Shipyards still shape many doubly curved hull plates by hand: a skilled worker heats lines with a torch and follows them with water. These workers are retiring. An integrator who equips such yards needs an overhead robot arm that leads an induction coil over a plate lying on timber blocks, with a water jet always trailing the heat.

Each system goes to one yard. The integrator supplies the controller, inverter and water unit, and places them outside the fence. He may later fit other tools, and he erects the robot on a shop floor that isn't level. The floor around the plate must stay free for crane and timber. Hot steel, steam, spray and grit are normal. Most of a shift is slow heating; fast moves come only between lines.

The maker is a small builder of special machines. His milling machine takes work up to about 2.4 m long, and the volume pays for no patterns or dies.

| Need | Target or limit |
|---|---|
| Volume | 5 systems a year |
| Payload at the tool flange | 120 kg, throughout the reach |
| Tool flange | ISO 9409-1-125-6-M10 |
| Reach, first arm axis to wrist centre | at least 2.3 m |
| Plate | up to 2.7 × 2.1 m, slopes to 30°, radii from 2 m |
| Heating | 5 to 25 mm/s, lines in any direction |
| Gap under the coil's middle | 5 ± 1.5 mm, no contact |
| Travel between lines | at least 0.35 m/s |
| Width and height, apart from the arm's swing | 6.6 m and 4.4 m |
| Length taken up on the floor | 4.8 m |
| Installed mass | 7 t |
| Supplies | 400 V three-phase, 63 A; 35 kW at 25 kHz; cooling water 12 l/min at 6 bar; quench water 4 l/min at 3 bar |
| Safety | ISO 10218, two-channel stop |

# The design

**What sets the sizes**

Heating needs almost no force. The hard cases are 120 kg held at full stretch, a runaway axis at its end stop, and a stiff bundle of power cable and hoses that must follow the hand. Arm masses below are estimates.

**Covering the plate**

1. *The arm hangs from a travelling gantry.* An arm standing beside the plate would have to reach about 3.0 m to the far corner (2.1 m plus 0.6 m standoff, and 1.35 m sideways), and would take the floor that the crane needs. A fixed overhead arm could reach the corner at 1.7 m, but every line would then turn most joints, with the hoses winding on the hand. With 2.4 m of gantry travel (X) and 3.1 m of carriage travel (Y), the arm keeps nearly one posture along a line. It works folded, with the wrist about 0.23 m from the vertical axis.

2. *The beam is a closed box, 450 × 850 × 12 mm.* Two tonnes at the middle of the 4.8 m span bend it 0.07 mm (PL³/48EI, I = 3.0 × 10⁹ mm⁴). The arm hangs 840 mm in front, so twist matters more. The rails lie 710 mm apart on the beam's face, and six welded diaphragms keep the section square.

3. *Each rail lies on two 2.1 m lengths, which the milling machine can take.* Floor beds have levelling screws and are grouted. Beam strips are aligned on jack screws and bedded in resin, so the 5.3 m beam needs no milling.

**Holding a hanging arm**

4. *The upper arm is 1,110 mm long; the forearm is 1,190 mm long and offset 240 mm.* With the upper arm 70° forward of plumb, reach is 320 + 1,043 + 1,214 = 2,577 mm.

5. *J2 gets a strong drive and no counterbalance.* The arm swings through plumb, so gravity changes sign and a balancing cylinder would have to work over centre. The payload asks 1.18 kN × 2.47 m = 2.9 kN m. With the arm's own weight the estimate is 7.9 kN m. The motor gives 55 N m × 267 × 0.8 = 11.7 kN m and the reducer is rated at 11. The brake holds 60 N m against 7,900 / 267 = 30.

6. *The upper arm is a cored ductile iron box.* Its 240 × 122 mm section with 11 mm walls bends at 7.9 kN m / 400 cm³ = 20 MPa while it holds the load.

7. *The wrist motors sit at the elbow.* At the wrist, their 33 kg would add about 0.36 kN m to J2 and J3 and would sit over hot steel. Three nested shafts run through the forearm instead. The price is more gears, and coupled axes that the controller must separate. Forearm and wrist castings are A356 aluminium to save weight far out.

| Axis | Asked | Available |
|---|---|---|
| X | 2.5 kN (5 t at 0.5 m/s²) | 2 × 7 N m × 25 × 0.8 / 0.045 m = 6.2 kN |
| Y | 1.0 kN (2 t at 0.5 m/s²) | 3.1 kN |
| J1 | about 2,200 kg m² stretched | 4.5 kN m, so 2 rad/s² |
| J2 | 7.9 kN m | 11 kN m |
| J3 | about 3.1 kN m | 4.5 kN m |
| J4, J5 | load's centre up to 0.66 m off the axis, less the hand's share | 780 N m |
| J6 | load's centre up to 0.35 m off the axis | 410 N m |

**Leading 35 kW to a turning hand**

8. *Power and water run outside the arm.* The wrist's bore is full of shafts. A 130 mm ribbed conduit holds the 40 mm coil cable, three hoses and an earth lead. It is clamped only on the carriage and at the head, slides through a ring at the elbow and hangs from a spring balancer. It is laid at a radius of 330 mm or more, which leaves the coil cable, 26 mm off its middle, about 7.5 cable diameters.

9. *J1 makes a full turn.* The conduit limits J6 to 255°, and the jet must trail in every direction, so J1 supplies the missing bearings. A fixed stop would cost J1 the width of its own lug. A sliding dog between two buffers gives the full 360°. The motor harness passes through J1's hollow reducer.

**Keeping 5 mm over a curved plate**

10. *The coil is one turn, 136 mm across, in a 146 mm flux core.* On a 2 m radius the rim lies 73² / 4,000 = 1.3 mm nearer the plate than the middle, so 3.7 mm remain, or 2.2 mm at the gap's lower limit. A wider coil would use up more of the gap.

11. *Five lasers steer it.* One looks through the coil's middle and stops the robot below 2 mm. The rim may then have only 0.7 mm left, so the stopping distance has to be worked out. Four around it read slope and curvature. Whisker switches guard their brackets.

12. *The coil and the conduit's end hang on a collision sensor* that opens the safety circuit at about 300 N across the coil. Its limit of 120 N m bends the support's 36 × 25 mm section at up to 31 MPa; that the laminate bears this when hot isn't shown.

**Stopping safely**

13. Hydraulic buffers stop X and Y. On Y each of two takes (½ × 2,000 × 0.5² + 6,200 × 0.05) / 2 = 280 J of its 620 J. On X the drivers are limited to 6.2 kN together, still over twice what X asks; the mean is (½ × 5,000 × 0.4² + 6,200 × 0.05) / 2 = 355 J, and the heavier leg is estimated at 432 J. Polyurethane buffers stop J1 to J3, but only from low speed: at 110°/s the stretched arm brings ½ × 2,200 × 1.92² = 4.1 kJ to J1's stop, and the speed monitor trips only 10° before a limit, while J1's brake of 44 N m × 202.5 = 8.9 kN m needs at least 4.1 / 8.9 = 0.46 rad, or 26°, and more for the brake's closing time and the spinning motor and gears. So a safe stop from full speed is missed on all three axes. Before release the monitor must be safety-rated and trip earlier, changes which the model that follows doesn't have; the braking angles and the energy left for the buffers have to be worked out, and moves near the limits will take longer. The wrist has software limits only.

**Making five a year**

- Arm castings: printed sand moulds, so no patterns and no draft; seats are milled.
- Gantry and carriage: sawn sections and cut S355 plate, welded; bearing seats are milled after welding or on the finished plate.
- Trays, boxes and guards: laser-cut and folded sheet.
- Gears: hobbed 16MnCr5, case-hardened. Shafts: ground 42CrMo4.
- Head: cut aluminium plate, bent copper tube, a routed laminate support and two printed hoods.
- Bought: nine servo motors with brakes, six cycloidal reducers, three gearheads, mitre gears, rails, racks, rack brushes, buffers, bearings, drag chain, conduit, sensors, transformers and connectors.

**Assembly and service**

1. Level and grout the beds; fit rails, legs and beam.
2. Align the strips, pour the resin, then fit rails, carriage and Y drive.
3. Bolt base, J1 reducer and turret under the carriage; add J2 and the upper arm.
4. Build the wrist on the bench and add the J4 reducer with the two inner shafts; set the mitre gears and close their covers; then join forearm and elbow, and hang the whole on the arm.
5. Lay the harness, grease each gear room and set zeros with a two-pin gauge.
6. Add head and conduit, connect power and water, and test stops and flow.

For service, the coil leaves with its terminals and support, a lubricator feeds the carriage, and keyed push buttons release each arm brake.

**Check against the brief**

| Target | Verdict |
|---|---|
| 5 a year | Met: no patterns or dies |
| 120 kg | Torques met by sums, with the load's centre at the flange or within the wrist offsets above; the reducers' bearings, with about 10 kN m of tilt at J1, are to be confirmed with their supplier |
| Flange | Met: six M10 on 125 mm, 80 mm bore, 10 mm pin |
| Reach 2.3 m | Met at 2.58 m with the wrist 2.0 m above the floor; with the wrist at 0.95 m it is about 2.2 m |
| Plate area | Met: 3.1 × 2.4 m of travel for 2.7 × 2.1 m |
| Slopes, lines in any direction | To be tested with the conduit on |
| Gap, heating speed | To be tested |
| 0.35 m/s | Met: 0.4 and 0.5 m/s |
| Width, height | Met: 5.9 of 6.6 m over the chain trough, 3.95 of 4.4 m over the chain's loop |
| Floor length | Met: 4.26 of 4.8 m |
| Free floor | About 0.7 m on each side of a 2.7 m plate; but as drawn the beam clears the plate at only one end of X, and carriage and arm must then be driven aside, so the crane's way in must be settled with the yard |
| Steam, spray | Not shown: the lasers must be tried in both, and the motors' protection class specified |
| 7 t | Met by estimate: 5.8 t, perhaps 6.1 t once every piece is weighed |
| Supplies | Drives: met at 30.6 kW with all nine motors at their rating, about 49 of 63 A; short peaks and water flow to be tested |
| ISO 10218 | Missed: two-channel stop provided, but the speed monitor trips too late on J1 to J3; assessment to be done |

Weak spots that remain:

- J2 lifts the full load at only 34°/s (1,500 rpm / 267).
- The X buffers rely on the drivers' limit. At the 12.4 kN that the motors can give for a short time, the heavier leg would bring 432 + 3,100 × 0.05 = 587 J of the 620 J that its buffer takes. That is too close for an estimate, so the leg's share must be worked out from weighed masses.
- The floor racks lie open to grit. Brushes under the sole plate, on both sides of each X pinion, sweep the teeth as deep as the pinion reaches. They will wear; two screws release each.
- The coil cable has a tight fixed bend at the head. This stays open: its maker must confirm the radius, or the lead bracket must move.
- With J3 fully folded, the harness is at its bending limit. Its loop must grow or J3's range shrink, unless the leads' life there is proven.
- The phenolic coil support sits close to hot steel, so its temperature must be measured first.

design.py (build123d, millimetres) builds the pieces and their assembly, and ends with product, the parts list, where each made piece names the folder of its shop programs. Its other words: bodies: what moves as one, the first standing still; joins: how the copies of a body hold; joints: a tree, each at 0 in the pose drawn; stops: copies that meet at the end of a range; couples: gears, screws, belts and cables; cables: drawn only; order: each copy with the way it comes from, and how far; show: about six seconds of the product at work; stands: false if it is held, hung or bolted down; mounted: what a wall, door or bench holds; yearly: how many are made in a year; spec: the ratings, loads, sizes and flows of such a product; drives: what moves each axis; tools: tool points with their payload. Part 1 of 7:

FILE: design.py
"""Overhead plate-forming robot: a six-axis arm that hangs from a travelling gantry and leads an induction coil over a hull plate."""

import functools
import math
from collections import namedtuple
from contextlib import contextmanager

from build123d import *


# ---------------------------------------------------------------- Axes

MOUNT_Z = 3000  # the base's face over the floor
J2_OUT, J2_DOWN = 320, 650
UPPER_ARM = 1110  # J2 to J3
DROP, FOREARM = 240, 1190  # J3 to the forearm's axis, and along it to the wrist centre
FLANGE_OUT = 215  # wrist centre to the tool flange
COIL_OUT = 455  # tool flange to the coil's face
SWING, LEAN, PITCH, TILT, ROLL = 53, 60, 33, 71, -23
X_TRAVEL, Y_TRAVEL = 1200, 1550  # each way

BASE = Pos(0, 0, MOUNT_Z)
TURRET = BASE * Rot(0, 0, SWING)
SHOULDER = TURRET * Pos(J2_OUT, 0, -J2_DOWN)
UPPER = SHOULDER * Rot(0, 90 + LEAN, 0)
ELBOW = UPPER * Pos(UPPER_ARM, 0, 0) * Rot(0, PITCH - 90 - LEAN, 0)
WRIST = ELBOW * Pos(FOREARM, 0, -DROP)
HAND = WRIST * Rot(0, TILT, 0)
HEAD = HAND * Pos(FLANGE_OUT, 0, 0) * Rot(0, 90, 0) * Rot(0, 0, ROLL)

# ---------------------------------------------------------------- Shop sizes

STOCK = 3  # left on the castings' machined faces
MILLED, CUTTER_R = 2, 9.525  # how deep the seats in plate are milled, and the cutter that rounds their corners
LEAD = 0.8  # lead-in of seats and spigots
BREAK = 0.5  # chamfer of turned edges
EDGE_BREAK = 0.3  # of the cut edges of plates and trays that a hand or a cable meets
SHAFT_FIT = 0.006  # k5: the ground shafts in their bearings, which go on warmed to 110 C
SLIDE = 0.02  # play of a keyed hub or a bearing's outer ring, which is pushed home by hand
BOND = 0.04  # play of a seat that is filled with retaining compound
KEY_FIT = 0.02  # P9: a key seat under its key
PILOT_PLAY, SPIGOT_PLAY = 0.04, 0.15  # a ground pilot (H7/h7; its seat is gauged on the machine), and a milled or turned spigot, under its recess
FINE_PITCH = {14: 1.5, 17: 1, 18: 1, 22: 1.5, 23: 1, 33: 1.5, 40: 1.5}
THREAD_PITCH = {3: 0.5, 4: 0.7, 5: 0.8, 6: 1, 8: 1.25, 10: 1.5, 12: 1.75, 16: 2, 20: 2.5, **FINE_PITCH}
TAP_DRILL = {3: 2.5, 4: 3.3, 5: 4.2, 6: 5, 8: 6.8, 10: 8.5, 12: 10.2, 14: 12.5, 16: 14, 18: 17, 20: 17.5, 33: 31.5}
CLEARANCE = {3: 3.4, 4: 4.5, 5: 5.5, 6: 6.6, 8: 9, 10: 11, 12: 13.5, 16: 17.5, 20: 22}
CAP_HEAD = {3: (5.5, 2.5), 4: (7, 3), 5: (8.5, 4), 6: (10, 5), 8: (13, 6), 10: (16, 8), 12: (18, 10), 16: (24, 14), 20: (30, 17)}  # ISO 4762: head, key
HARD_WASHERS = {8: (16, 8.4, 3), 10: (21, 10.5, 3), 20: (37, 21, 4)}  # outside, bore, thickness; at full preload they press 220 MPa at most on the aluminium
SPOT_FACES, SPOT_DEPTH = {6: 11, 8: 22, 20: 40}, 2  # under the side cover's screws, and under those washers
LARGE_WASHER = (18, 6.4, 1.6)  # ISO 7093 M6, over slots
SHEET, THIN_PLATE, BRACKET_PLATE, ARM_PLATE, LIGHT_PLATE, PLATE, THICK_PLATE, DECK_PLATE, BAR_PLATE, DOG_PLATE = 3.04, 4.76, 6.35, 7.94, 9.53, 12.7, 25.4, 31.75, 38.1, 50.8

Drilled = namedtuple("Drilled", "plane d depth tap thread sink ream pitch", defaults=(0, 0, 0, False, 0))  # the plane lies on the mouth and faces out; pitch: if not the usual one
Facing = namedtuple("Facing", "plane size inner height island", defaults=(0, STOCK, False))  # a flat, round or (w, h); an island is left as a spigot
Seat = namedtuple("Seat", "plane d depth cored lead", defaults=(LEAD,))  # a bore from its mouth, in a cored hole
Groove = namedtuple("Groove", "plane clip")  # in a seat; its circlip stands on the plane
Sink = namedtuple("Sink", "plane d depth")  # a counterbore
BackFace = namedtuple("BackFace", "plane size inner")  # a flat ring behind a flange, which a disc cutter reaches from outside


def ring(diameter, count, start=0.0):
    """Points evenly spaced on a bolt circle."""
    return [polar(diameter / 2, start + 360 * k / count) for k in range(count)]


def polar(radius, angle):
    return (radius * math.cos(math.radians(angle)), radius * math.sin(math.radians(angle)))


def corners(width, height):
    return [(x * width / 2, y * height / 2) for x, y in ((1, 1), (-1, 1), (-1, -1), (1, -1))]


def row(pitch, count, y=0.0):
    return [((k - (count - 1) / 2) * pitch, y) for k in range(count)]


def spread(points, *centres):
    """The pattern of points about each centre."""
    return [(x + cx, y + cy) for cx, cy in centres for x, y in points]


def facing(origin, normal, x=None):
    """A plane at origin that faces along normal, one of "+X" to "-Z"."""
    way = [0, 0, 0]
    way["XYZ".index(normal[1])] = 1 if normal[0] == "+" else -1
    return Plane(origin, x or ((0, 1, 0) if normal[1] == "X" else (1, 0, 0)), way)


def on(plane, x=0.0, y=0.0, z=0.0, turn=0.0):
    """The plane, shifted and turned in its own axes."""
    return Plane(plane.location * Pos(x, y, z) * Rot(0, 0, turn))


def radial(plane, angle, radius, z):
    """A plane that faces away from the plane's normal."""
    return Plane(plane.location * Rot(0, 0, angle) * facing((radius, 0, z), "+X").location)


def tapped(plane, points, m, thread):
    return [Drilled(on(plane, *p), TAP_DRILL[m], thread + 3 * THREAD_PITCH[m], m, thread) for p in points]


def tapped_through(plane, points, m, wall):
    return [Drilled(on(plane, *p), TAP_DRILL[m], wall + 3 * THREAD_PITCH[m], m, wall + 2.5 * THREAD_PITCH[m]) for p in points]


def clear(plane, points, m, wall):
    return [Drilled(on(plane, *p), CLEARANCE[m], wall + 1) for p in points]


def grease_port(plane, depth, thread):
    return Drilled(plane, PLUG_M - PLUG_PITCH, depth, PLUG_M, thread, pitch=PLUG_PITCH)


def grease_ports(planes, wall):
    return [grease_port(plane, wall + 3.5 * PLUG_PITCH, wall + 3 * PLUG_PITCH) for plane in planes]


def reamed(plane, points, d, depth):
    return [Drilled(on(plane, *p), d, depth, ream=True) for p in points]


# ---------------------------------------------------------------- Bought units

Key = namedtuple("Key", "w h length sunk")  # DIN 6885 A
KEY_5, KEY_6, MOTOR_KEY_6, MOTOR_KEY_10 = Key(5, 5, 18, 3), Key(6, 6, 18, 3.5), Key(6, 6, 28, 3.5), Key(10, 8, 32, 5)

Bearing = namedtuple("Bearing", "bore outside width")
B6003, B6903, B6006, B6009, B6403 = Bearing(17, 35, 10), Bearing(17, 30, 7), Bearing(30, 55, 13), Bearing(45, 75, 16), Bearing(17, 62, 17)

Circlip = namedtuple("Circlip", "d thick groove slot wide")  # DIN 471 on a shaft, DIN 472 in a bore; its groove has a diameter and a slot's width
CIRCLIPS = {clip.d: clip for clip in (Circlip(17, 1, 16.2, 1.1, 2.3), Circlip(30, 1.5, 28.6, 1.6, 3.5), Circlip(45, 1.75, 42.5, 1.85, 4.7),
                                      Circlip(55, 2, 58, 2.15, 5), Circlip(62, 2, 65, 2.15, 5.5), Circlip(75, 2.5, 78, 2.65, 6.6))}

Plug = namedtuple("Plug", "thread d height reach")  # an angled circular plug
LARGE_PLUG, SMALL_PLUG, ENCODER_PLUG = Plug(40, 46, 24, 60), Plug(23, 27, 17, 42), Plug(17, 21, 15, 38)

Motor = namedtuple("Motor", "square flange length cap cap_length pilot pcd m shaft shaft_length key plug")
LARGE_MOTOR = Motor(180, 18, 225, 110, 40, 114.3, 200, 12, 35, 79, MOTOR_KEY_10, LARGE_PLUG)
SHOULDER_MOTOR = LARGE_MOTOR._replace(length=365)  # the hanging arm has no counterbalance, so J2 has a long motor and a wide reducer
SMALL_MOTOR = Motor(130, 12, 235, 84, 40, 110, 145, 8, 22, 55, MOTOR_KEY_6, SMALL_PLUG)
MOTOR_PILOT = 5  # height of a motor's pilot
PILOT_CORD, CASE_CORD, GROOVE = 2, 3, 1.35  # the O-rings of motors and reducers, and a groove's width in cords
SOCKET_OUT = 8  # a motor's two sockets
RUNNING = 0.1  # play on the diameter inside the units

# A reducer's output face lies at z = 0, and its flange between z = -front and -back.
# A diamond pin on -x clocks its case, and another, at output_pin from the axis, its output.
Reducer = namedtuple("Reducer", "output body flange length front back case_holes case_m output_holes output_m inlet inlet_from inlet_to ratio pin output_pin")
HUB_SCREWS = [polar(100, group + step) for group in (0, 120, 240) for step in (-27, -9, 9, 27)]
WRIST_SCREWS = [polar(58, group + step) for group in (90, 270) for step in (-40, -13, 13, 40)]  # clear of the hand shaft's bearing
J1_REDUCER = Reducer(370, 410, 484, 140, 9, 81, ring(446, 16, 11.25), 16, ring(320, 12, 15), 16, 160, -126, 0, 45, 10, 160)
J2_REDUCER = Reducer(310, 360, 420, 190, 22, 45, ring(392, 16, 11.25), 12, HUB_SCREWS, 16, 60, -240, -30, 267, 10, 100)
J3_REDUCER = Reducer(260, 300, 360, 120, 22, 45, ring(332, 16, 11.25), 12, HUB_SCREWS, 16, 60, -170, -30, 201, 10, 100)
WRIST_REDUCER = Reducer(140, 156, 188, 65, 18, 36, ring(173, 12, 15), 8, WRIST_SCREWS, 10, 62, -65, -22, 41, 6, 58)
HAND_REDUCER = Reducer(110, 126, 160, 60, 21, 35, ring(144, 8, 22.5), 8, ring(62, 8, 22.5), 8, 34, -60, -15, 31, 6, 46)
PIN_LENGTH, PIN_SUNK = 20, 11  # those pins, and how deep their round shanks sit in the links
PIN_PLAY, PIN_LAND, PIN_ACROSS = 0.1, 0.15, 0.7  # a head's play, and its lands and waist in diameters: its hole may lie 0.25 nearer the pilot or further from it
ZERO_HOLE = (6, 6)  # at an axis's zero, a gauge with two pins enters such a hole in each of its links
WRIST_SINK, WRIST_SHAFT_STOP, WRIST_THROUGH, WRIST_SEAT = 11, -30, 34, 18  # its screws' heads, its input's bore, and the bearing seat in its output
NOSE_GAP, RECESS = 9, 4  # a case ends so far behind the output face, which enters its link so deep
J1_POCKET, J1_BORE, J1_SPIGOT, J1_WHEEL_SCREWS, TUBE_SEAL = 45, 96, (104, 8), ring(135, 6), (90, 110, 12)  # the spigot centres the wheel
FOREARM_SEAL = (45, 62, 8)  # it keeps the J4 reducer's grease out of the forearm

GEARHEAD_RATIO, GEARHEAD_FLANGE, GEARHEAD_LENGTH, GEARHEAD_PILOT, GEARHEAD_SHAFT = 25, 14, 140, 110, (32, 78)
GEARHEAD_SCREWS = ring(150, 4)

RAIL_LENGTH, RAIL_WIDTH, RAIL_HEIGHT, RAIL_SINK = 3960, 45, 38, 17  # profile rail, size 45; the blocks stay on it over the buffers' stroke
RAIL_PITCH, RACK_PITCH, RAIL_CAP = 105, 420, (30, 0.3)  # a steel strip covers the rail's screws
RAIL_SCREWS = row(RAIL_PITCH, 38)
BLOCK_LENGTH, BLOCK_WIDTH, BLOCK_TOP = 170, 120, 60
BLOCK_SCREWS = corners(80, 100)
RACK_TEETH, RACK_WIDTH, RACK_BACK, RACK_SINK = 350, 30, 26, 9  # the back lies so far from the pitch line
RACK_SCREWS = row(RACK_PITCH, 8, 12 - RACK_BACK)
BUFFER_HEIGHT, BUFFER_STUD = 40, 20
ABSORBER_M, ABSORBER_STROKE, ABSORBER_TAIL, ABSORBER_FRONT = 33, 50, 63, 57  # the hydraulic buffers of X and Y: thread, stroke, and the body behind and before its seat
ABSORBER_NUT, ABSORBER_NOSE, PLUNGER_ROD, PLUNGER_BUTTON = (38, 6.5), (30, 12), (10, 80), (25, 20)  # across and long
HOME_M, HOME_LENGTH = 18, 50  # the reference switches of X and Y, which sense their racks' ends
RING_BUFFER = (70, 29.9, BUFFER_HEIGHT)  # outside, bore, length; it grips its rod
BLOCK_BUFFER, BLOCK_BUFFER_SCREWS, BLOCK_BUFFER_SOLE = (110, 46), row(70, 2), 6  # its screws bear on a steel plate in its sole

Clamp = namedtuple("Clamp", "bore outside width height foot m")  # height: from the foot's sole to the ring's middle
CONDUIT_D, CONDUIT_BORE, CONDUIT_PITCH, CONDUIT_GROOVE = 130, 104, 42, 7
CONDUIT_CLAMP = Clamp(CONDUIT_D, 186, 50, 110, (130, 56, 12), 8)
HARNESS_CLAMP = Clamp(54, 76, 36, 48, (84, 36, 8), 6)
SWIVEL_BORE, SWIVEL_MOUTH = 138, 14  # the conduit slides in this ring, whose mouths are rounded for its ribs
CLAMP_SKIRT = (18, 18)  # its length and its ribs
BASE_CLAMP = HARNESS_CLAMP._replace(bore=76, outside=96, height=72)
BUNDLE_CLAMP, LINK_CLAMP = HARNESS_CLAMP._replace(bore=110, outside=130, height=80), HARNESS_CLAMP._replace(bore=36, outside=56, height=40)
SWIVEL_HEIGHT, SWIVEL_TILT, SWIVEL_BASE, SWIVEL_SCREWS = 125, 24, (96, 14), ring(74, 4)
EARTH_LUG = (12, 6.4, 1)  # outside, bore, thickness
PLUG_M, WATER_M = 12, 14  # the grease plugs and the hose tails
PLUG_PITCH, PLUG_LENGTH, PLUG_SUNK = 1.5, 10, 8  # DIN 906: a taper plug seals in its thread, and needs no seat on the cast skin
POWER_D, SIGNAL_D, HOSE_D, EARTH_D, COIL_CABLE_D = 14, 8, 18, 7, 40


def clamp_screws(clamp):
    return row(clamp.foot[0] - 3.5 * clamp.m, 2)


def motor_screws(motor):
    return ring(motor.pcd, 4, 45)


def case_pin(reducer):
    return (-math.hypot(*reducer.case_holes[0]), 0)


def output_pin(reducer):
    return (-reducer.output_pin, 0)


def pin_hole(plane, at, d):
    return reamed(plane, [at], d, PIN_SUNK + 2)


def zero_hole(plane):
    return reamed(plane, [(0, 0)], *ZERO_HOLE)


# ---------------------------------------------------------------- Gears and shafts

# A gear's teeth stand on z = 0 with its hub above them; a tooth and the keyway point along +x.
Gear = namedtuple("Gear", "module teeth width bore hub hub_length key recess", defaults=(None,))
BACKLASH, HUB_FILLET = 0.2, 1
PINION_SCREW, DOG_SCREW, DOG_POINT = (6, 8), (6, 10), (4, 3)  # set screws, on +y; a dog point enters its shaft
SCREW_BACK, J4_SCREW_BACK = 8, 20  # their place from a hub's end
TRAVEL_PINION = Gear(3, 30, 30, GEARHEAD_SHAFT[0], 56, 16, MOTOR_KEY_10)
J1_WHEEL = Gear(2, 135, 30, J1_SPIGOT[0], J1_REDUCER.inlet, 89, None, (TUBE_SEAL[1], TUBE_SEAL[2] + 1))
J1_PINION = Gear(2, 30, 34, LARGE_MOTOR.shaft, 50, 81, MOTOR_KEY_10)
J4_PINION = Gear(1.5, 34, 22, SMALL_MOTOR.shaft, 40, 70, MOTOR_KEY_6)
J5_PINION = J4_PINION._replace(hub_length=46)
J6_PINION = J4_PINION._replace(hub_length=20)
J4_WHEEL = Gear(1.5, 116, 20, 45 + SLIDE, 58, 49, KEY_6, (B6006.outside + SLIDE, B6006.width + 1.5))  # the J5 shaft's bearing floats in it
J5_WHEEL = Gear(1.5, 116, 20, 30 + SLIDE, 42, 4, KEY_6)
J6_WHEEL = Gear(1.5, 116, 20, 17 + SLIDE, 28, 7, KEY_5)
J5_SIDE_PINION = Gear(2, 76, 18, 30 + SLIDE, 42, 12, KEY_6)
J6_SIDE_PINION = Gear(2, 76, 18, 17 + SLIDE, 28, 5, KEY_5)
J5_SIDE_WHEEL = Gear(2, 80, 18, 45 + SLIDE, 58, 7, KEY_6)
J6_SIDE_WHEEL = Gear(2, 80, 18, 17 + SLIDE, 28, 5, KEY_5)

Mitre = namedtuple("Mitre", "module teeth face bore hub front end key")  # the apex lies at the origin, the hub runs from z = front to end
LARGE_MITRE = Mitre(2.5, 34, 14, 30, 44, 34.5, 70, KEY_6)
SMALL_MITRE = Mitre(2.5, 20, 10, 17, 26, 19.5, 39.5, KEY_5)
SMALL_NOSE, NESTED = 17, 41  # from the apex to the inner shaft's end, and to its bearing
LARGE_NOSE = NESTED + B6903.width  # the outer shaft's end holds that bearing against the lip in the large mitre
NESTED_LIP, SHAFT_MOUTH = 27, (25, 3)  # lip and end touch the outer ring only


def centres(a, b):
    return a.module * (a.teeth + b.teeth) / 2


J1_CENTRES, WRIST_CENTRES, CROSS = centres(J1_WHEEL, J1_PINION), centres(J4_WHEEL, J4_PINION), centres(J5_SIDE_WHEEL, J5_SIDE_PINION)
PINION_R = TRAVEL_PINION.module * TRAVEL_PINION.teeth / 2

# Along the forearm, from J3
MOTOR_X, CASE_FRONT, NOSE_X = 195, 318, 345
J6_PLANE, J5_PLANE, J4_PLANE = 224, 250, 274  # the wheels' rear faces
REAR_BEARING_X = J6_PLANE - J6_WHEEL.hub_length - B6003.width
J4_BEARING_X = J4_PLANE + J4_WHEEL.width + J4_WHEEL.hub_length
J4_FACE = -250  # the J4 reducer's output, from the wrist centre
J4_X, APEX_X = FOREARM + J4_FACE, FOREARM - CROSS
# Across the wrist, from its centre
J5_FACE, SIDE_SEAT, SIDE_FLOOR, SIDE_RIM, SIDE_FACE = -48, -84, -108, -166, -190
J5_SIDE_PLANE, J6_SIDE_PLANE = -138, -143
J6_FACE, J6_BEARING_X = 187, 52  # along J6
# Each mitre's thrust goes into the bearing behind it; where a ring lies between them, its length sets the backlash.
MITRE_SHIM = (24, 17.1, NESTED - SMALL_MITRE.end)
HAND_RING = (24, 17.1, J6_BEARING_X - SMALL_MITRE.end)
J5_BEARING = APEX_X - J4_X + WRIST_SEAT - B6006.width  # from the apex
J5_RING = (38, 30.1, J5_BEARING - LARGE_MITRE.end)

# Each shaft is located both ways by one bearing, between shoulders and circlips; its far end floats, as the aluminium grows more than it does.
# It runs from z = 0, which is its mitre's end if it has one. Key seats face +x; clips: where each circlip begins; body: diameter, from, to.
Shaft = namedtuple("Shaft", "d bore length key seats clips body dimple mouth", defaults=(None, None, None))
FLOAT = 1  # end play of a floating bearing or shaft
SMALL_KEY, LARGE_KEY = 12.5, 11  # the mitres' keys
NOSE_CLIP, MITRE_DIMPLE = SMALL_MITRE.front - CIRCLIPS[17].thick - SMALL_NOSE, LARGE_MITRE.end - SCREW_BACK - LARGE_NOSE
J4_SHAFT_X, J5_NOSE_X, J6_NOSE_X = J4_PLANE + 17, APEX_X - LARGE_NOSE, APEX_X - SMALL_NOSE
J4_LENGTH, J5_LENGTH, J6_LENGTH = J4_X + WRIST_SHAFT_STOP - FLOAT - J4_SHAFT_X, J5_NOSE_X - J5_PLANE + 4, J6_NOSE_X - REAR_BEARING_X + 3
J4_SHAFT = Shaft(45, 33, J4_LENGTH, KEY_6, (14, J4_LENGTH - 16), (J4_BEARING_X + B6009.width - J4_SHAFT_X,), dimple=J4_BEARING_X - J4_SCREW_BACK - J4_SHAFT_X)
J5_SHAFT = Shaft(30, 20, J5_LENGTH, KEY_6, (LARGE_KEY, J5_LENGTH - 16),
                 (J5_BEARING + B6006.width - LARGE_NOSE, J5_NOSE_X - J4_PLANE - B6006.width - CIRCLIPS[30].thick, J5_NOSE_X - J5_PLANE), dimple=MITRE_DIMPLE, mouth=SHAFT_MOUTH)
J6_SHAFT = Shaft(17, 0, J6_LENGTH, KEY_5, (SMALL_KEY, J6_LENGTH - 26.5),
                 (NOSE_CLIP, LARGE_NOSE - SMALL_NOSE, J6_NOSE_X - J6_PLANE - J6_WHEEL.width - CIRCLIPS[17].thick, J6_NOSE_X - REAR_BEARING_X))
CROSS_TUBE = Shaft(30, 20, 94, KEY_6, (LARGE_KEY, 75), (-J5_SIDE_PLANE - LARGE_NOSE,), (36, LARGE_MITRE.end + B6006.width - LARGE_NOSE, -SIDE_FLOOR - B6006.width - LARGE_NOSE), MITRE_DIMPLE, SHAFT_MOUTH)
AXLE = Shaft(17, 0, 162, KEY_5, (SMALL_KEY, 137.5), (NOSE_CLIP, B6003.width - SIDE_RIM - SMALL_NOSE), (19, LARGE_NOSE - SMALL_NOSE, -J6_SIDE_PLANE - SMALL_NOSE))
SLEEVE = Shaft(45, 33, 64, KEY_6, (17, 47.5), (J5_FACE + WRIST_SHAFT_STOP - J5_SIDE_PLANE,))
HAND_SHAFT = Shaft(17, 0, 143, KEY_5, (SMALL_KEY, 131), (NOSE_CLIP,), (24, J6_BEARING_X + B6403.width - SMALL_NOSE, 105))

# ---------------------------------------------------------------- Gantry: the beam shows

BEAM_LENGTH, BEAM_DEPTH, BEAM_HEIGHT, BEAM_WALL, BEAM_CORNER = 5300, 450, 850, 12, 24
BEAM_FACE, BEAM_DROP = 840, 15  # its face from J1, and its middle under the base's face
BEAM = Pos(0, BEAM_FACE + BEAM_DEPTH / 2, MOUNT_Z - BEAM_DROP)
BEAM_FRONT = facing((0, -BEAM_DEPTH / 2, 0), "-Y")
MODULE, REBATE = 2100, 3  # a rail lies on two beds or strips, which the router can take, in a rebate whose side is its datum
MODULES = row(MODULE, 2)
STRIP_THICK, STRIP_WIDTH, RESIN = 25, 70, 3  # a strip is aligned on its jack screws, and then bedded in resin
STRIP_SEAT, STRIP_SINK, JACK_SCREW = RESIN + STRIP_THICK - REBATE, (20, 13), (8, 20)
STRIP_SCREWS, STRIP_JACKS = row(2 * RAIL_PITCH, 10), row(RACK_PITCH, 4, -15) + row(RACK_PITCH, 4, 15)
EYE_LUG = (160, 90, 50)  # on the beam's ends, to lift it by: width, height and hole
RAIL_RISE, DRIVE_RISE = 355, 215  # the rails and the carriage's pinion from the beam's middle
COVER_LENGTH, COVER_OUT, COVER_HEIGHT, COVER_LAP, COVER_WALL, PLEAT = 4360, 137, 130, 60, 4, (40, 8)
COVER_SCREWS = row(700, 7, 42)
COVER_SLOT = 18  # the middle screw locates a cover; the others stand in slots, for the holes' scatter and the PVC's growth
SIGN, SIGN_AT = (1300, 268), (415, -70)
SIGN_SCREWS = corners(SIGN[0] - 30, SIGN[1] - 30)
DIAPHRAGM_X, DIAPHRAGM_PLAY, DIAPHRAGM_COPE, DIAPHRAGM_VENT = (420, 1260, 2280), 2, 30, 100  # each way; they keep the beam's section square

# Behind the beam, clear of its lifting lugs, the drag chain glides in a trough of two lengths; a tray under it takes the lines on to the columns
CHAIN_END, CHAIN_ROOM, CHAIN_END_SCREWS, CHAIN_END_FOOT, CHAIN_FIXED_X = (40, 290, 64), (242, 44), corners(64, 200), 6, 770  # the drag chain's end brackets
CHAIN_R, CHAIN_BACK_R, CHAIN_RISE_X, CHAIN_LIFT = 250, 1000, 1150, 70  # its loop is over 8 diameters of the thickest line; the moving bracket rides so far over the lower run
TROUGH_LENGTH, TROUGH_JOINT, TROUGH_SIDE, TROUGH_ARMS = 2480, 700, 130, row(950, 5)
TROUGH_OPENING, TROUGH_OPENING_X = (250, 160), 590  # the lines turn down through the floor, under the chain's lane
GLIDE_BAR, GLIDE_SCREWS = (36, 30), row(480, 6)  # beyond the fixed bracket, two such bars carry the upper run at the lower run's height
GLIDE_SLOT = 18  # one screw near its middle locates a bar; the others stand in slots, for the inserts' scatter and the PE's growth
TRAY_LENGTH, TRAY_WIDTH, TRAY_SIDE, TRAY_DROP, TRAY_ARMS, TRAY_CLAMP_X = 1740, 320, 60, 260, (-2590, -870, 870, 2590), 2480
TRAY_OUT, TRAY_ARM = 172, (335, 160, 20)  # their middle behind the beam; an arm's length, and its height at root and tip
CHAIN_Y, TROUGH_Z = BEAM_FACE + BEAM_DEPTH + TRAY_OUT, BEAM_HEIGHT / 2 - BEAM_DROP - BEAM_CORNER  # from the base's face
END_CLAMPS = (-85, -345)  # on the beam's ends, from their middle

LEG_X = 2400  # a leg's own x runs along its track, and its y points away from the robot
BED_WIDTH, BED_THICK, BED_Y = 380, 40, -70
ANCHORS = [p for y in (-65, 160) for p in row(900, 3, y)]  # beside each, a thread for the screw that levels the bed before it is grouted
X_BLOCKS, X_DRIVE = 640, -240  # the blocks and the pinion from a leg's middle
SOLE_OUT, SOLE_EDGE, SOLE_IN = 170, -205, -340
X_HOME, Y_HOME = (500, -182), (200, 273)  # the reference switches, over the racks
BRUSH, BRISTLES, BRUSH_SCREWS, BRUSHES = (44, 24, 55), 28, row(24, 2), row(260, 2, X_DRIVE)  # they hang under the sole plate, on both sides of the pinion, and keep grit off the floor rack's teeth
CARRIER_LENGTH, CARRIER, COLUMN, LEG_WALL, LEG_CORNER = 1100, (300, 250), (450, 250), 10, 20
CAP, CAP_BOLTS = (700, 400), corners(600, 300)
PLATE_Z = BLOCK_TOP - MILLED  # sole plate and saddle have milled seats on both sides
CARRIER_Z = PLATE_Z + THICK_PLATE
SEAT_Z, TRACK_Z = CARRIER_Z - MILLED, BED_THICK - REBATE
COLUMN_Z = CARRIER_Z + CARRIER[1]
COLUMN_LENGTH = MOUNT_Z - BEAM_DROP - BEAM_HEIGHT / 2 - 2 * THICK_PLATE - COLUMN_Z - TRACK_Z
GUSSET = (320, 600)
STOP_BLOCK, STOP_EYE, STOP_SCREWS = (90, RAIL_WIDTH, 96), 70, [(15, 0), (42.5, 0)]
STOP_FOOT, STOP_WALL = 24, 28  # its screws stand in the foot, under the buffer, which is screwed through the wall behind them
STRIKER = BLOCK_LENGTH / 2 + 15  # sole plate and saddle reach past their blocks, and meet the buffers first
ABSORBER_REACH = ABSORBER_FRONT + ABSORBER_STROKE + PLUNGER_BUTTON[1]
STOP_X = X_TRAVEL + X_BLOCKS + STRIKER + ABSORBER_REACH + STOP_WALL - STOP_BLOCK[0]  # the foot's toe; on the beam too
CABINET, CABINET_SCREWS, CABINET_Z = (300, 400, 150), corners(240, 430), 1300
COLUMN_EARTH = (-120, -290)  # from the terminal box's middle
BUTTON_BOX, BUTTON_SCREWS, BUTTON_Z = (68, 68, 56), [(0, -44), (0, 44)], 850
MANIFOLD, MANIFOLD_SCREWS, MANIFOLD_PORTS, MANIFOLD_Z, FESTOON_AT = (150, 50, 40), row(170, 2), row(45, 3), 1750, (175, 1950)  # on the right column
GEARHEAD_HOLE = GEARHEAD_PILOT + 2  # room to set the pinion's backlash

# ---------------------------------------------------------------- Carriage, from the middle of the base's face

CARRIAGE_WIDTH, CARRIAGE_FRONT, CARRIAGE_TOP = 770, -350, 132
Y_BLOCKS = X_TRAVEL + X_BLOCKS - Y_TRAVEL
BACK_Y = BEAM_FACE - STRIP_SEAT - SEAT_Z - (BAR_PLATE - MILLED) - THICK_PLATE  # the back plate's front face
BACK_LOW, BACK_HIGH, BACK_NOTCH, NOTCH_Z, ROOF_NOTCH = -560, 284, 190, 105, 200  # the Y drive comes out through the notches
BACK_EYES, ROOF_EYE = row(680, 2), (150, -230)  # threads for lifting eyes
EAR = (660, 55, 238)  # the lubricator's ear: how far it reaches, its foot and its top
SPACER_X, SPACER_BAR = 300, (70, 540)
SPACER_SCREWS = [(0, z) for z in (-235, -150, 175, 245)]
CHEEK_KNEE, CHEEK_FOOT = 360, -230
LUBRICATOR_AT, LUBRICATOR_SCREWS = (578, 150), corners(112, 120)[2:]
TRANSFORMER, TRANSFORMER_AT, TRANSFORMER_SCREWS = (365, 270, 460), (-102, 110), corners(300, 300)
TRANSFORMER_SEAM, TRANSFORMER_SLOT, TRANSFORMER_SLOT_AT = 343, (88, 26), (134, 146)
CHAIN_ARM_AT, CHAIN_POST_FOOT, CHAIN_PAD, CHAIN_CLAMP_Y = (-185, 215), 170, (110, 240), 800  # the box arm that leads the drag chain
ROOF_OPENING, ROOF_OPENINGS = (114, 130), [(-305, -130), (-305, 430)]
DECK_HOLE, DECK_SEAT, DECK_TOOLING, BASE_CLAMP_Y, DECK_EARTH = 200, 640, corners(700, 500), -195, (345, 40)
TOP_CLAMP_AT, TOP_CLAMP_LEAN, CLAMP_LUG = (342, 100), 28, (285, 185)

# ---------------------------------------------------------------- Base

FOOT, FOOT_THICK, FOOT_CORNER, BASE_D, BASE_HEIGHT, BASE_WALL, BASE_RING = 620, 45, 70, 530, 200, 18, 45
FOOT_SCREWS = corners(500, 360) + corners(360, 500)
FOOT_DOWELS, FOOT_EARTH = row(570, 2), (290, 100)
FOOT_PIN, FOOT_PIN_SUNK = (16, 40), 22  # a round dowel locates the base under the deck, and a diamond pin clocks it
PANEL, PANEL_WALL, BASE_WINDOW = (580, 184), 16, (240, 100)
PANEL_FACE = facing((0, -FOOT / 2 - 4, -98), "-Y")
PANEL_SCREWS = corners(544, 80)
BOX_WIDTH, BOX_DEPTH, BOX_HEIGHT, BOX_FLANGE, BOX_WALL = 500, 206, 176, 38, THIN_PLATE
HATCH, HATCH_AT, HATCH_LAP = (420, 110), (0, 115), 20  # under the box, for board, battery and plugs
SOCKETS = [(x + 50, 8) for x, _ in row(83, 4)]
SOCKET, SOCKET_CUT, SOCKET_SCREWS, HOOD = (44, 114, 29), (35, 82), corners(32, 103), (43, 93, 76)  # size 16 B
GLAND = (22, 36, 22)  # how far up the hood it sits, its diameter and its length
BLANKS, BLANK, BLANK_SCREWS = [(-153, 50), (-153, -6)], (66, 44), corners(47, 24)
BOARD, BOARD_THICK, BOARD_SCREWS, BOARD_LIFT = (130, 110), 1.6, corners(120, 100), 15
BUTTONS, BUTTON_HOLE, BUTTON_HEIGHT = row(18, 6, 32), 12, 5  # one to release each brake
BATTERY, BATTERY_SCREWS = (62, 44, 24), row(74, 2)  # for the encoders
KEY_SWITCH_AT, KEY_SWITCH_HOLE = (0, 60), 22.3  # the buttons are live only while its key is held turned
FRONT_SCREWS = corners(456, 148)
J1_FACE = -BASE_HEIGHT - J1_REDUCER.back
# J1's stop is a dog that slides on a rod behind the turret: the base's lug pushes it along into one of two buffers, so that J1 has a full turn
BASE_LUG, BASE_LUG_R, BASE_LUG_TIP = (96, 42), (270, 314), (-258, -283)  # its width at root and tip, its radii, and where its two striking faces begin and end
DOG_ROD, DOG_AXIS, DOG_SIDE, DOG_PLAY, DOG_TRAVEL = 30, (300, -322), 70, 0.5, 54  # the rod's diameter, and its radius and height
DOG_FORK, DOG_WALL = 32, 18  # the turret's two lugs that hold the rod, and the wall between them that keeps the dog upright
DOG_SPAN = DOG_TRAVEL + DOG_PLATE / 2 + BUFFER_HEIGHT  # from the middle to each lug

# ---------------------------------------------------------------- Turret, shoulder and elbow

DISC_D, DISC_LOW, DISC_BORE, DRUM_D, DRUM_LOW, DRUM_WALL = 520, -320, 282, 424, -435, 15
J1_MOTOR_ANGLE, J1_MOTOR_Z, TOWER = 100, -490, 186
TUBE_D, TUBE_BORE, TUBE_LENGTH, TUBE_SEAT, TUBE_LEAD = 90, 80, 300, (-406, 23), (85, 9)  # the cable tube, with a lead-in for its seals
TAB_ANGLE, TAB = 127, (345, 60, 22)
TURRET_CLAMP = Plane(Rot(0, 0, 200) * facing((DISC_D / 2 + 2, 0, -338), "+X").location)
GUARD_SECTION, GUARD_WIDTH, GUARD_TOP, GUARD_SCREWS = [(0, SHEET / 2), (-375, SHEET / 2), (-375, -195)], 190, 50, [(-20, -45), (-20, 45)]
NECK_ROWS = [(-345, -70, 195, -138, 95), (-420, -74, 215, -141, 90), (-480, -70, 270, -142, 40), (-540, -68, 350, -142, -16), (-600, -60, 410, -141, -20), (-660, -36, 420, -140, -26), (-720, 16, 410, -138, -40), (-780, 130, 390, -134, -48)]
NECK_WALL, NECK_CORNER, CABLE_BAY = 14, 42, (170, 130, 150)
HUB_Y, MOTOR_PAD = -190, 190  # the outputs of J2 and J3, and their motors' pads
FEED_RIB = (90, 75)  # from the J2 motor's pad up to the barrel's crown, where its riser stands: width, depth
BARREL_RIM, MOTOR_GAP = 30, 60  # a barrel over its reducer's flange, and from the reducer's back to the motor's face

ARM_OUT, ARM_IN, ARM_HALF, ARM_WALL, ARM_EDGE = -318, -196, 120, 11, 32
SHOULDER_D, SHOULDER_BOSS, SHOULDER_RIM, ELBOW_D, HUB_FACE = 470, 390, 350, 316, -335
POCKET_D, POCKET_FLOOR, RIB_WIDTH, PILLAR, SPOT_FACE, CORE_HOLE = 290, -300, 28, 34, 27, 120
SHOULDER_BLEND, ELBOW_BLEND = 450, 400
ARM_CLAMPS = [(790, 12), (290, 40)]
ARM_BUFFER, ARM_BUFFER_AT, ARM_BUFFER_PAD = (63, 40), (875, -249), 8  # one on each flank
J2_RANGE, J2_STOPS, J3_RANGE, J3_STOPS = (-130, 5), (-132, 7), (-55, 210), (-57, 211.5)  # the controller's limits, and where the buffers are met
SHOULDER_DOG, SHOULDER_DOG_X, STOP_Y = (110, 80, 50), 295, -169  # on the arm's inner face, it meets two buffers on the turret
DOG_BACKING = (180, 150, 22)  # the arm's wall under that dog
STOP_LUG, STOP_EAR, STOP_EAR_WIDTH = 26, [(210, -80), (100, 110)], 52  # a buffer's seat is so thick at its tip, and stands on an ear whose two heels lie in the barrel
ELBOW_DOG_TOP, ELBOW_DOG_FACE, ELBOW_DOG_FLARE, ELBOW_DOG_WALL = -276, 60, 22, (24, 154)  # it flares into a solid foot; the gear case's wall under it: thickness and depth
ARM_EYE_X, ARM_RING, ARM_RING_AT, ARM_PLATE_PAD, ARM_PLATE_AT = 480, (36, 16), (942, -64), (80, 48), (488, -7)
POST_AT, POST_SHOULDER, POST_NECK, POST_LENGTH, EYE_WIDTH = (205, 110), 36, 18, 156, 14  # the drum swings outside the harness
BALANCER_SWING, BALANCER_DROP, BALANCER_D, BALANCER_THICK = 4, 200, 204, 112

GEAR_CASE, CASE_WALL, CASE_BACK, CASE_CORNER = (330, 296), 10, 18, 30
WRIST_MOTOR_ANGLES = {"J4": 218.5, "J5": 38.5, "J6": 321.5}  # about the forearm's axis, from +y
WEB, WEB_Y = [(-20, -192), (200, -230), (200, -100), (312, -100), (150, 122)], (-140, -62)
# Each pocket's outline, and from where to where along y; the web between the first two carries the stop of J3.
WEB_POCKETS = [([(70, -190), (140, -200), (150, -130)], WEB_Y[0], -132), ([(70, -192), (182, -212), (182, -80)], -112, WEB_Y[1]), ([(200, -72), (276, -78), (160, 80)], WEB_Y[0], -78)]
ELBOW_LUGS = [(121, 245, 72), (152, 218, 44)]  # angle, reach, width
NOSE_D, NOSE_BORE, FOREARM_SCREWS, FOREARM_FLANGE, SPIGOT = 240, 180, ring(210, 10, 18), 22, 8
FOREARM_PIN = (-math.hypot(*FOREARM_SCREWS[0]), 0)
BRACKET_PAD, BRACKET_Z, BRACKET_X, BRACKET_SCREWS = (110, 170), -405, 257, corners(72, 130)
CASE_CLAMP = facing((262, -176, -250), "-Y", (1, 0, 0.45))
TUBE_ROOT, TUBE_TIP, FOREARM_WALL, J4_BARREL = 148, 126, (17, 13), (200, 862)  # the wall thins toward the wrist, so that it freezes toward its risers
FOREARM_ROOT, SEAL_WEB, FOREARM_PORT_Z, FOREARM_PAD = 22, (481, 493), 501, (223, 48)  # from its flange: the bearing's wall, the seal's, the ports; a pad's angle and place

# ---------------------------------------------------------------- Wrist and head

SIDE_ROOM, SIDE_WALL = (100, 82), 15  # the side arm's room about J5 and about the cross shaft
CHAMBER_D, CHAMBER_WALL, CHAMBER_FACE, MITRE_COVER, MITRE_COVER_SCREWS = 94, 8, 62, (122, 6, 5), ring(108, 4, 45)
SIDE_RINGS = [r + SIDE_WALL / 2 for r in SIDE_ROOM]
SIDE_SCREWS = [polar(SIDE_RINGS[0], a) for a in (-100, -60, -20, 20, 60, 100)] + [(x - CROSS, z) for x, z in (polar(SIDE_RINGS[1], a) for a in (105, 155, 205, 255))]
SIDE_DOWELS = [polar(SIDE_RINGS[0], 80), (-CROSS - SIDE_RINGS[1], 0)]
SIDE_JACKS = [polar(SIDE_RINGS[0], -80), (polar(SIDE_RINGS[1], 130)[0] - CROSS, polar(SIDE_RINGS[1], 130)[1])]  # threads that force the cover off its sealant
SIDE_COVER_THICK, SIDE_BOSS = 8, 196
SIDE_COVER_GRIP, SIDE_PIN_SUNK = SIDE_COVER_THICK - SPOT_DEPTH, 13
WRIST_FLANGE = (170, 35)
TILT_HUB, TILT_FACE, TILT_NECK, TILT_RIM_THICK = 154, 58, 100, 34
FLANGE_D, FLANGE_BORE, FLANGE_SCREWS, FLANGE_DOWEL, FLANGE_SINK = 160, (80, 8), ring(125, 6, 30), [(62.5, 0)], (14, 17)  # ISO 9409-1-125-6-M10

GREEN_PLATE, GREEN_Z, RING_Y, RING_SWIVEL = (136, 710), -490, 305, 42
POST, POST_WALL, PEDESTAL_RIB = 70, 5, 150
HEAD_ARM, HEAD_REACH, HEAD_HUB = 90, 272, 135
FEELER_R, FEELER_LENGTH, FEELER_WIDTH, FEELER_FOOT = 168, 320, 58, 100
FEELER_SECTION = [(FEELER_FOOT, BRACKET_PLATE / 2), (BRACKET_PLATE / 2, BRACKET_PLATE / 2), (BRACKET_PLATE / 2, FEELER_LENGTH)]
FEELER_SCREWS, FEELER_RIB = [(72, -18), (72, 18)], (78, 140)
# One laser looks down the flange's axis through the middle of the coil and holds its gap; the four outside the brackets give the plate's slope and its two curvatures.
SENSOR, SENSOR_Z, SENSOR_SCREWS, SENSOR_BEAM = (42, 72, 44), 235, [(-15, -27), (15, 27)], 26  # its beam over its sole
CENTRE_SENSOR_Z, CENTRE_BRACKET, CENTRE_SCREWS, SIGHT_HOLE = 110, (34, 150, 76), [(-20, -30), (-20, 30)], 24  # the middle one's bracket: foot, length and width

SWITCH, SWITCH_Z, SWITCH_SCREWS, WHISKER = (30, 44, 14), 293, row(20, 2), 85  # the whiskers end behind the coil's face, and guard the brackets against what stands up from the plate
# Coil and conduit hang on a collision sensor: it gives way, and trips, at 120 N m or 1.5 kN along its axis, which is 300 N across the coil or 370 N on the conduit
MOUNT_D, MOUNT_HEIGHT, MOUNT_FOOT, MOUNT_SCREWS, MOUNT_OUTPUT, MOUNT_STROKE = 160, 50, (196, 8), ring(178, 4, 45), (146, 26), 10
ADAPTER, ADAPTER_X, ADAPTER_PORTS = (196, 116, 100), 65, [(30, 30), (-12, 50)]  # its middle and its water's inlet and outlet, from the coil's stems
ADAPTER_SCREWS = spread(corners(106, 90), (97, 0))
TERMINAL, TERMINAL_GAP, TERMINAL_SCREWS, WATER_Z, WATER_BORE = (56, 30, 36), 1.5, row(38, 2, 20), 12, 6
COIL_TUBE, COIL_WALL, COIL_BEND, COIL_RUN, COIL_SUNK, STEM_Y = 8, 1, 16, 16, 14, 7
COIL_R = 8 * COIL_TUBE  # the least that the rolls bend
CORE_D, CORE_THICK, CORE_SCREWS = 146, 14, [(68, 0), (86, 0)]  # the flux core that the turn is potted in
SUPPORT_WIDTH, SUPPORT_FOOT, SUPPORT_TOE, SUPPORT_SCREWS = 36, (32, 100, 28), (95, 26), [(72, 0), (88, 0)]  # foot: from, to, height; toe: reach, height
NOZZLE_X, NOZZLE_AIM = 18, (73, 21)  # the quench: its bearing from its block, and its lean; J6 is turned so that it trails the coil
QUENCH_BLOCK, QUENCH_AT, QUENCH_SCREWS = (68, 25, 20), (80, -54), [(-26, 0), (-10, 0)]  # on the adapter, beside the support
HOOD_WALL, HOOD_SEAM, HOOD_TOP, HOOD_REACH, HOOD_SCREWS, INSULATOR = 2, 0.1, 44.5, (42, 54), row(44, 2, 48), (57, 42)  # over and between the terminals
HEAD_EARTH = (10, 82)
LEAD_ANGLE, LEAD_FOOT, LEAD_R, LEAD_Z, LEAD_WIDTH, LEAD_SCREWS = 122, 92, 215, 0, 60, [(108, -18), (108, 18)]  # the bracket that the conduit ends on, beside the wrist
HEAD_CONDUIT = 126  # the length of it that lies in that bracket's clip

# ---------------------------------------------------------------- The ribbed conduit: from the carriage, through the ring and over the wrist, to the head
# Only its two ends are clamped, and nothing holds it on the wrist. The balancer's rope pays its loop out through the ring for J1 to J3, and toward the head for J4 to J6.

# Its middle line, from the base's face: its mouth, from the carriage's clip to the ring, and from the ring to the head's clip.
# It is laid at a radius of 330 or more, which leaves the coil's cable 7.5 diameters
CONDUIT_MOUTH = (244, -424, 235)
UPPER_CONDUIT = [(405, -502, -84), (396, -606, -276), (364, -732, -486), (336, -870, -710), (304, -1022, -936), (266, -1199, -1156), (210, -1391, -1374), (118, -1463, -1693), (11, -1307, -1915), (-118, -1097, -1948), (-191, -957, -1894)]
LOWER_CONDUIT = [(-204, -606, -1925), (-135, -466, -2048), (17, -373, -2139), (220, -316, -2129), (395, -308, -2004), (482, -325, -1821), (505, -277, -1649), (479, -159, -1513), (396, 11, -1448), (269, 187, -1502), (144, 289, -1653), (40, 348, -1831), (-50, 391, -2015)]
CONDUIT_LENGTHS = {"Upper": (0, 2310), "Middle": (2355, 3255), "Lower": (3261, 5660)}  # from where to where each lies along that line
HANGER_AT = 1640  # along the lower length
# The gearing of J4 and J6 turns 350 degrees each way. With the conduit on, the controller keeps J4 to the one full turn that it follows, and J6 to where its clip passes the wrist with the hand bent down;
#   J1's full turn gives the quench the bearings that are left. Past 110 degrees of J5, either way, it also keeps the head plate's arms off the wrist,
#   and with the hand bent up by more than 95 degrees it keeps J6 out of 45 to 150, where the clip and the conduit's end face the forearm.
J4_RANGE, J6_RANGE = (-120, 240), (-60, 195)
UPPER_WINDOWS, MIDDLE_WINDOWS, LOWER_WINDOWS = (0.25, -1, 0), (-0.2, -1, -0.2), (-0.7, -0.1, -0.7)  # the side that their windows face
CONDUIT_LAY = 52  # the lines in it wind so far round its middle from end to end
CONDUIT_CUFF = 7  # the end link on the carriage stands so far proud of the others

# ---------------------------------------------------------------- The work: a hull plate on timber

HULL_LOW, HULL_YAW, HULL_RADII, HULL_THICK = (200, -450, 268), 15, (1700, 2550), 16
HULL_CORNERS = [(-975, -450), (1236, -450), (1090, 1600), (-1030, 1600)]
TIMBER = (430, 220, 210)
STACKS = {"Near left": (-835, -330, 2), "Near right": (1075, -330, 1), "Far left": (-900, 1450, 1), "Far right": (1010, 1450, 2)}  # where, and how many blocks under the chock


# ================================================================ Features that many pieces share


def outline(points):
    """A face through the points; a third number rounds that corner."""
    with BuildSketch() as sketch:
        Polygon(*[p[:2] for p in points], align=None)
        for x, y, radius in [p for p in points if len(p) > 2]:
            fillet(sketch.vertices().sort_by_distance((x, y))[0], radius)
    return sketch.sketch


def turn(points, plane=Plane.XY, mode=Mode.ADD):
    """Revolves an outline of (radius, height) about the plane's normal."""
    return revolve(plane.location * Plane.XZ.location * outline(points), Axis(plane.origin, plane.z_dir), mode=mode)


def boss(plane, d, height, mode=Mode.ADD):
    with Locations(plane):
        Cylinder(d / 2, height, align=(Align.CENTER, Align.CENTER, Align.MIN), mode=mode)


def pad(plane, size, height, corner=0, mode=Mode.ADD):
    with BuildSketch(plane) as sketch:
        RectangleRounded(*size, corner) if corner else Rectangle(*size)
    extrude(sketch.sketch, height, plane.z_dir, mode=mode)


def prism(plane, points, height, mode=Mode.ADD):
    extrude(plane.location * outline(points), height, plane.z_dir, mode=mode)


def pierce(plane, points, d, depth):
    """Plain holes, down from the plane."""
    with Locations(*[on(plane, *p, -depth / 2) for p in points]):
        Cylinder(d / 2, depth, mode=Mode.SUBTRACT)


@functools.cache
def drill_body(d, depth, tap, thread, sink):
    """The room that a drill, its tap and its countersink leave."""
    r = (tap or d) / 2
    mouth = [(sink / 2, 0), (r, r - sink / 2)] if sink else [(r, 0)]
    core = [(r, -thread), (d / 2, -thread)] if tap else []
    with BuildPart() as body:
        turn([(0, 0), *mouth, *core, (d / 2, -depth), (0, -depth - 0.3 * d)])
    return body.part


def drill(holes):
    add([h.plane.location * drill_body(*h[1:6]) for h in holes], mode=Mode.SUBTRACT)


def clip_groove(clip, z):
    """The groove of a circlip that stands on z: where it begins and ends."""
    return z - (clip.slot - clip.thick) / 2, z + (clip.slot + clip.thick) / 2


def machine(cuts):
    """Mills a piece's flats, spigots, seats, grooves and counterbores."""
    for cut in cuts:
        if isinstance(cut, Seat):
            r = cut.d / 2
            turn([(0, 0), *[(r + cut.lead, 0)] * (cut.lead > 0), (r, -cut.lead), (r, -cut.depth), (0, -cut.depth)], cut.plane, Mode.SUBTRACT)
        elif isinstance(cut, Groove):
            boss(cut.plane.offset(clip_groove(cut.clip, 0)[0]), cut.clip.groove, cut.clip.slot, Mode.SUBTRACT)
        elif isinstance(cut, Sink):
            pierce(cut.plane, [(0, 0)], cut.d, cut.depth)
        elif isinstance(cut, BackFace):
            turn([(cut.inner / 2, 0), (cut.size / 2, 0), (cut.size / 2, STOCK + 0.5), (cut.inner / 2, STOCK + 0.5)], cut.plane, Mode.SUBTRACT)
        elif cut.island:
            r, rim, top = cut.inner / 2, cut.size / 2, cut.height - STOCK
            turn([(r, 0), (rim, 0), (rim, cut.height + 1), (0, cut.height + 1), (0, top), (r - LEAD, top), (r, top - LEAD)], cut.plane, Mode.SUBTRACT)
        elif isinstance(cut.size, tuple):
            pad(cut.plane, cut.size, cut.height + 0.5, CUTTER_R, Mode.SUBTRACT)
        else:
            boss(cut.plane, cut.size, cut.height + 0.5, Mode.SUBTRACT)


def threads(holes):
    """A bought piece's tapped holes, as the product lists them."""
    return [{"male": False, "d": h.tap, "pitch": h.pitch or THREAD_PITCH[h.tap], "from": rounded(h.plane.origin), "to": rounded(h.plane.origin - h.plane.z_dir * h.thread)} for h in holes if h.tap]


def rounded(vector):
    return [round(v, 4) for v in vector]


def top(z):
    return Plane.XY.offset(z)


Plate = namedtuple("Plate", "shape thickness holes cutouts cuts broken", defaults=((), (), (), False))  # on z = 0; cutouts: (points, d or (w, h)); broken: its outline's edges are chamfered
Folded = namedtuple("Folded", "section thickness width holes cutouts broken", defaults=((), (), False))  # cutouts: (plane, points, d or (w, h))
Section = namedtuple("Section", "axis width height length wall corner holes cuts", defaults=(0, 0, (), ()))  # a sawn bar or hollow section about the origin
Slot = namedtuple("Slot", "width length")  # a cutout that runs along a folded sheet's bends
CUT_CORNER = 5


def opening(size, turn=90):
    if isinstance(size, Slot):
        return SlotOverall(size.length, size.width, turn, mode=Mode.PRIVATE)
    return RectangleRounded(*size, CUT_CORNER, mode=Mode.PRIVATE) if isinstance(size, tuple) else Circle(size / 2, mode=Mode.PRIVATE)


def make_plate(plate):
    with BuildPart() as part:
        with BuildSketch():
            add(outline(plate.shape))
            for points, size in plate.cutouts:
                hole = opening(size)
                with Locations(*points):
                    add(hole, mode=Mode.SUBTRACT)
        extrude(amount=plate.thickness, dir=(0, 0, 1))
        if plate.broken:
            chamfer([edge for face in part.faces().filter_by(Axis.Z) for edge in face.outer_wire().edges()], EDGE_BREAK)
        machine(plate.cuts)
        if plate.holes:
            drill(plate.holes)
    return part.part


def make_folded(sheet):
    with BuildPart() as part:
        fold(sheet.section, sheet.thickness, sheet.width)
        if sheet.broken:
            lips = ShapeList(part.faces().sort_by_distance((x, 0, z))[0] for x, z in (sheet.section[0], sheet.section[-1]))
            chamfer(part.faces().filter_by(Axis.Y).edges() + lips.edges().filter_by(Axis.Y), EDGE_BREAK)
        for plane, points, size in sheet.cutouts:
            with BuildSketch(plane):
                hole = opening(size, plane.x_dir.get_angle(Axis.Y.direction))
                with Locations(*points):
                    add(hole)
            extrude(amount=sheet.thickness + 1, both=True, mode=Mode.SUBTRACT)
        if sheet.holes:
            drill(sheet.holes)
    return part.part


def make_section(bar):
    with BuildPart() as part:
        with BuildSketch(Plane.YZ if bar.axis == "X" else Plane.XY):
            if bar.wall:
                RectangleRounded(bar.width, bar.height, bar.corner)
                RectangleRounded(bar.width - 2 * bar.wall, bar.height - 2 * bar.wall, bar.corner - bar.wall, mode=Mode.SUBTRACT)
            else:
                Rectangle(bar.width, bar.height)
        extrude(amount=bar.length / 2, both=True)
        machine(bar.cuts)
        if bar.holes:
            drill(bar.holes)
    return part.part


def oblong(width, height, corner=0):
    return [(*p, corner) if corner else p for p in corners(width, height)]


def bend_radius(thickness):
    return round(1.3 * thickness)


def fold(section, thickness, width):
    """A strip with square bends: its middle line lies in the XZ plane, its width along y."""
    points = [Vector(*p) for p in section]
    ways = [(b - a).normalized() for a, b in zip(points, points[1:])]
    lefts = [Vector(-w.Y, w.X) * (thickness / 2) for w in ways]
    sides = []
    for side in (1, -1):
        bends = [(p + (a + b) * side, bend_radius(thickness) + thickness * (u.cross(v).Z * side < 0)) for p, a, b, u, v in zip(points[1:], lefts, lefts[1:], ways, ways[1:])]
        first, last = points[0] + lefts[0] * side, points[-1] + lefts[-1] * side
        sides += [(first.X, first.Y), *[(p.X, p.Y, r) for p, r in bends], (last.X, last.Y)][::side]
    extrude(Plane.XZ.location * outline(sides), width / 2, both=True)


def keyway_size(bore, key):
    """A hub's keyway: its width, and how far it reaches from the axis."""
    return key.w + 0.02, bore / 2 + key.h - key.sunk + 0.3


def key_room(bore, key, start, length, mode=Mode.ADD):
    width, reach = keyway_size(bore, key)
    pad(on(top(start), reach / 2), (reach, width), length, mode=mode)


def key_on(d, key, z, height, mode=Mode.ADD):
    """A key, or its seat, on the +x side of a shaft."""
    with BuildSketch(facing((d / 2 - key.sunk, 0, z), "+X", (0, 0, 1))) as sketch:
        SlotOverall(key.length, key.w)
    extrude(sketch.sketch, height, (1, 0, 0), mode=mode)


def flank(module, teeth, depth=1.25):
    """Radii and half angles of an involute tooth, from root to tip, at 20 degrees."""
    pitch, angle = module * teeth / 2, math.radians(20)
    base, root, tip = pitch * math.cos(angle), pitch - depth * module, pitch + module
    involute = lambda a: math.tan(a) - a
    half = lambda r: math.degrees((math.pi * module - BACKLASH) / (4 * pitch) + involute(angle) - involute(math.acos(min(base / r, 1))))
    low = max(base, pitch - 0.9 * module)
    return [(root, half(low) + math.degrees(0.16 * module / root)), *[(r, half(r)) for r in (low, (low + tip) / 2, tip)]]


# ================================================================ Gears and shafts


def gear_outside(gear):
    """A blank's outer line, from the teeth's face to the hub's end."""
    tip, hub, end = gear.module * (gear.teeth + 2) / 2, gear.hub / 2, gear.width + gear.hub_length
    return [(tip, 0), (tip, gear.width), (hub, gear.width, HUB_FILLET), (hub, end - BREAK), (hub - BREAK, end)]


def gear_inside(gear, stock=0.0):
    """Its bore, from the hub's end back to the teeth's face."""
    bore, end = gear.bore / 2, gear.width + gear.hub_length
    mouth, step = (gear.recess[0] / 2, [(bore - stock, gear.recess[1]), (gear.recess[0] / 2 - stock, gear.recess[1])]) if gear.recess else (bore, [])
    return [(bore + BREAK, end), (bore - stock, end - BREAK - stock), *step, (mouth - stock, BREAK + stock), (mouth + BREAK, 0)]


J1_WHEEL_HOLES = clear(facing((0, 0, 0), "-Z"), J1_WHEEL_SCREWS, 10, J1_WHEEL.width + J1_WHEEL.hub_length)


def hub_port(hub, z):
    """The mouth of a hub's set screw."""
    return facing((0, hub / 2, z), "+Y")


def gear_port(gear, back=SCREW_BACK):
    return hub_port(gear.hub, gear.width + gear.hub_length - back)


def pinion_holes(gear, back=SCREW_BACK):
    return tapped_through(gear_port(gear, back), [(0, 0)], PINION_SCREW[0], (gear.hub - gear.bore) / 2)


J4_WHEEL_HOLES = pinion_holes(J4_WHEEL, J4_SCREW_BACK)
MITRE_HOLES = tapped_through(hub_port(LARGE_MITRE.hub, LARGE_MITRE.end - SCREW_BACK), [(0, 0)], DOG_SCREW[0], (LARGE_MITRE.hub - LARGE_MITRE.bore) / 2)


def make_gear(gear, holes=()):
    side, step, end = flank(gear.module, gear.teeth), 360 / gear.teeth, gear.width + gear.hub_length
    near, far, (tip, land) = [polar(r, a) for r, a in side], [polar(r, step - a) for r, a in side], side[-1]
    with BuildLine() as tooth:
        ThreePointArc(*near[:0:-1])
        Polyline(near[1], near[0], far[0], far[1])
        ThreePointArc(*far[1:])
        ThreePointArc(far[-1], polar(tip, step), polar(tip, step + land))
    teeth = Face(Wire([edge.rotate(Axis.Z, k * step) for k in range(gear.teeth) for edge in tooth.edges()]))
    with BuildPart() as bore:
        turn([(0, 0), (0, end), *gear_inside(gear)])
        if gear.key:
            key_room(gear.bore, gear.key, 0, end)
    foot = gear.hub / 2 + 1.5 * HUB_FILLET
    with BuildPart() as wheel:
        turn([(0, gear.width - 1), (foot, gear.width - 1), (foot, gear.width), *gear_outside(gear)[2:], (0, end)])
        extrude(teeth, gear.width, (0, 0, 1))
        add(bore.part, mode=Mode.SUBTRACT)
        if holes:
            drill(holes)
    return wheel.part
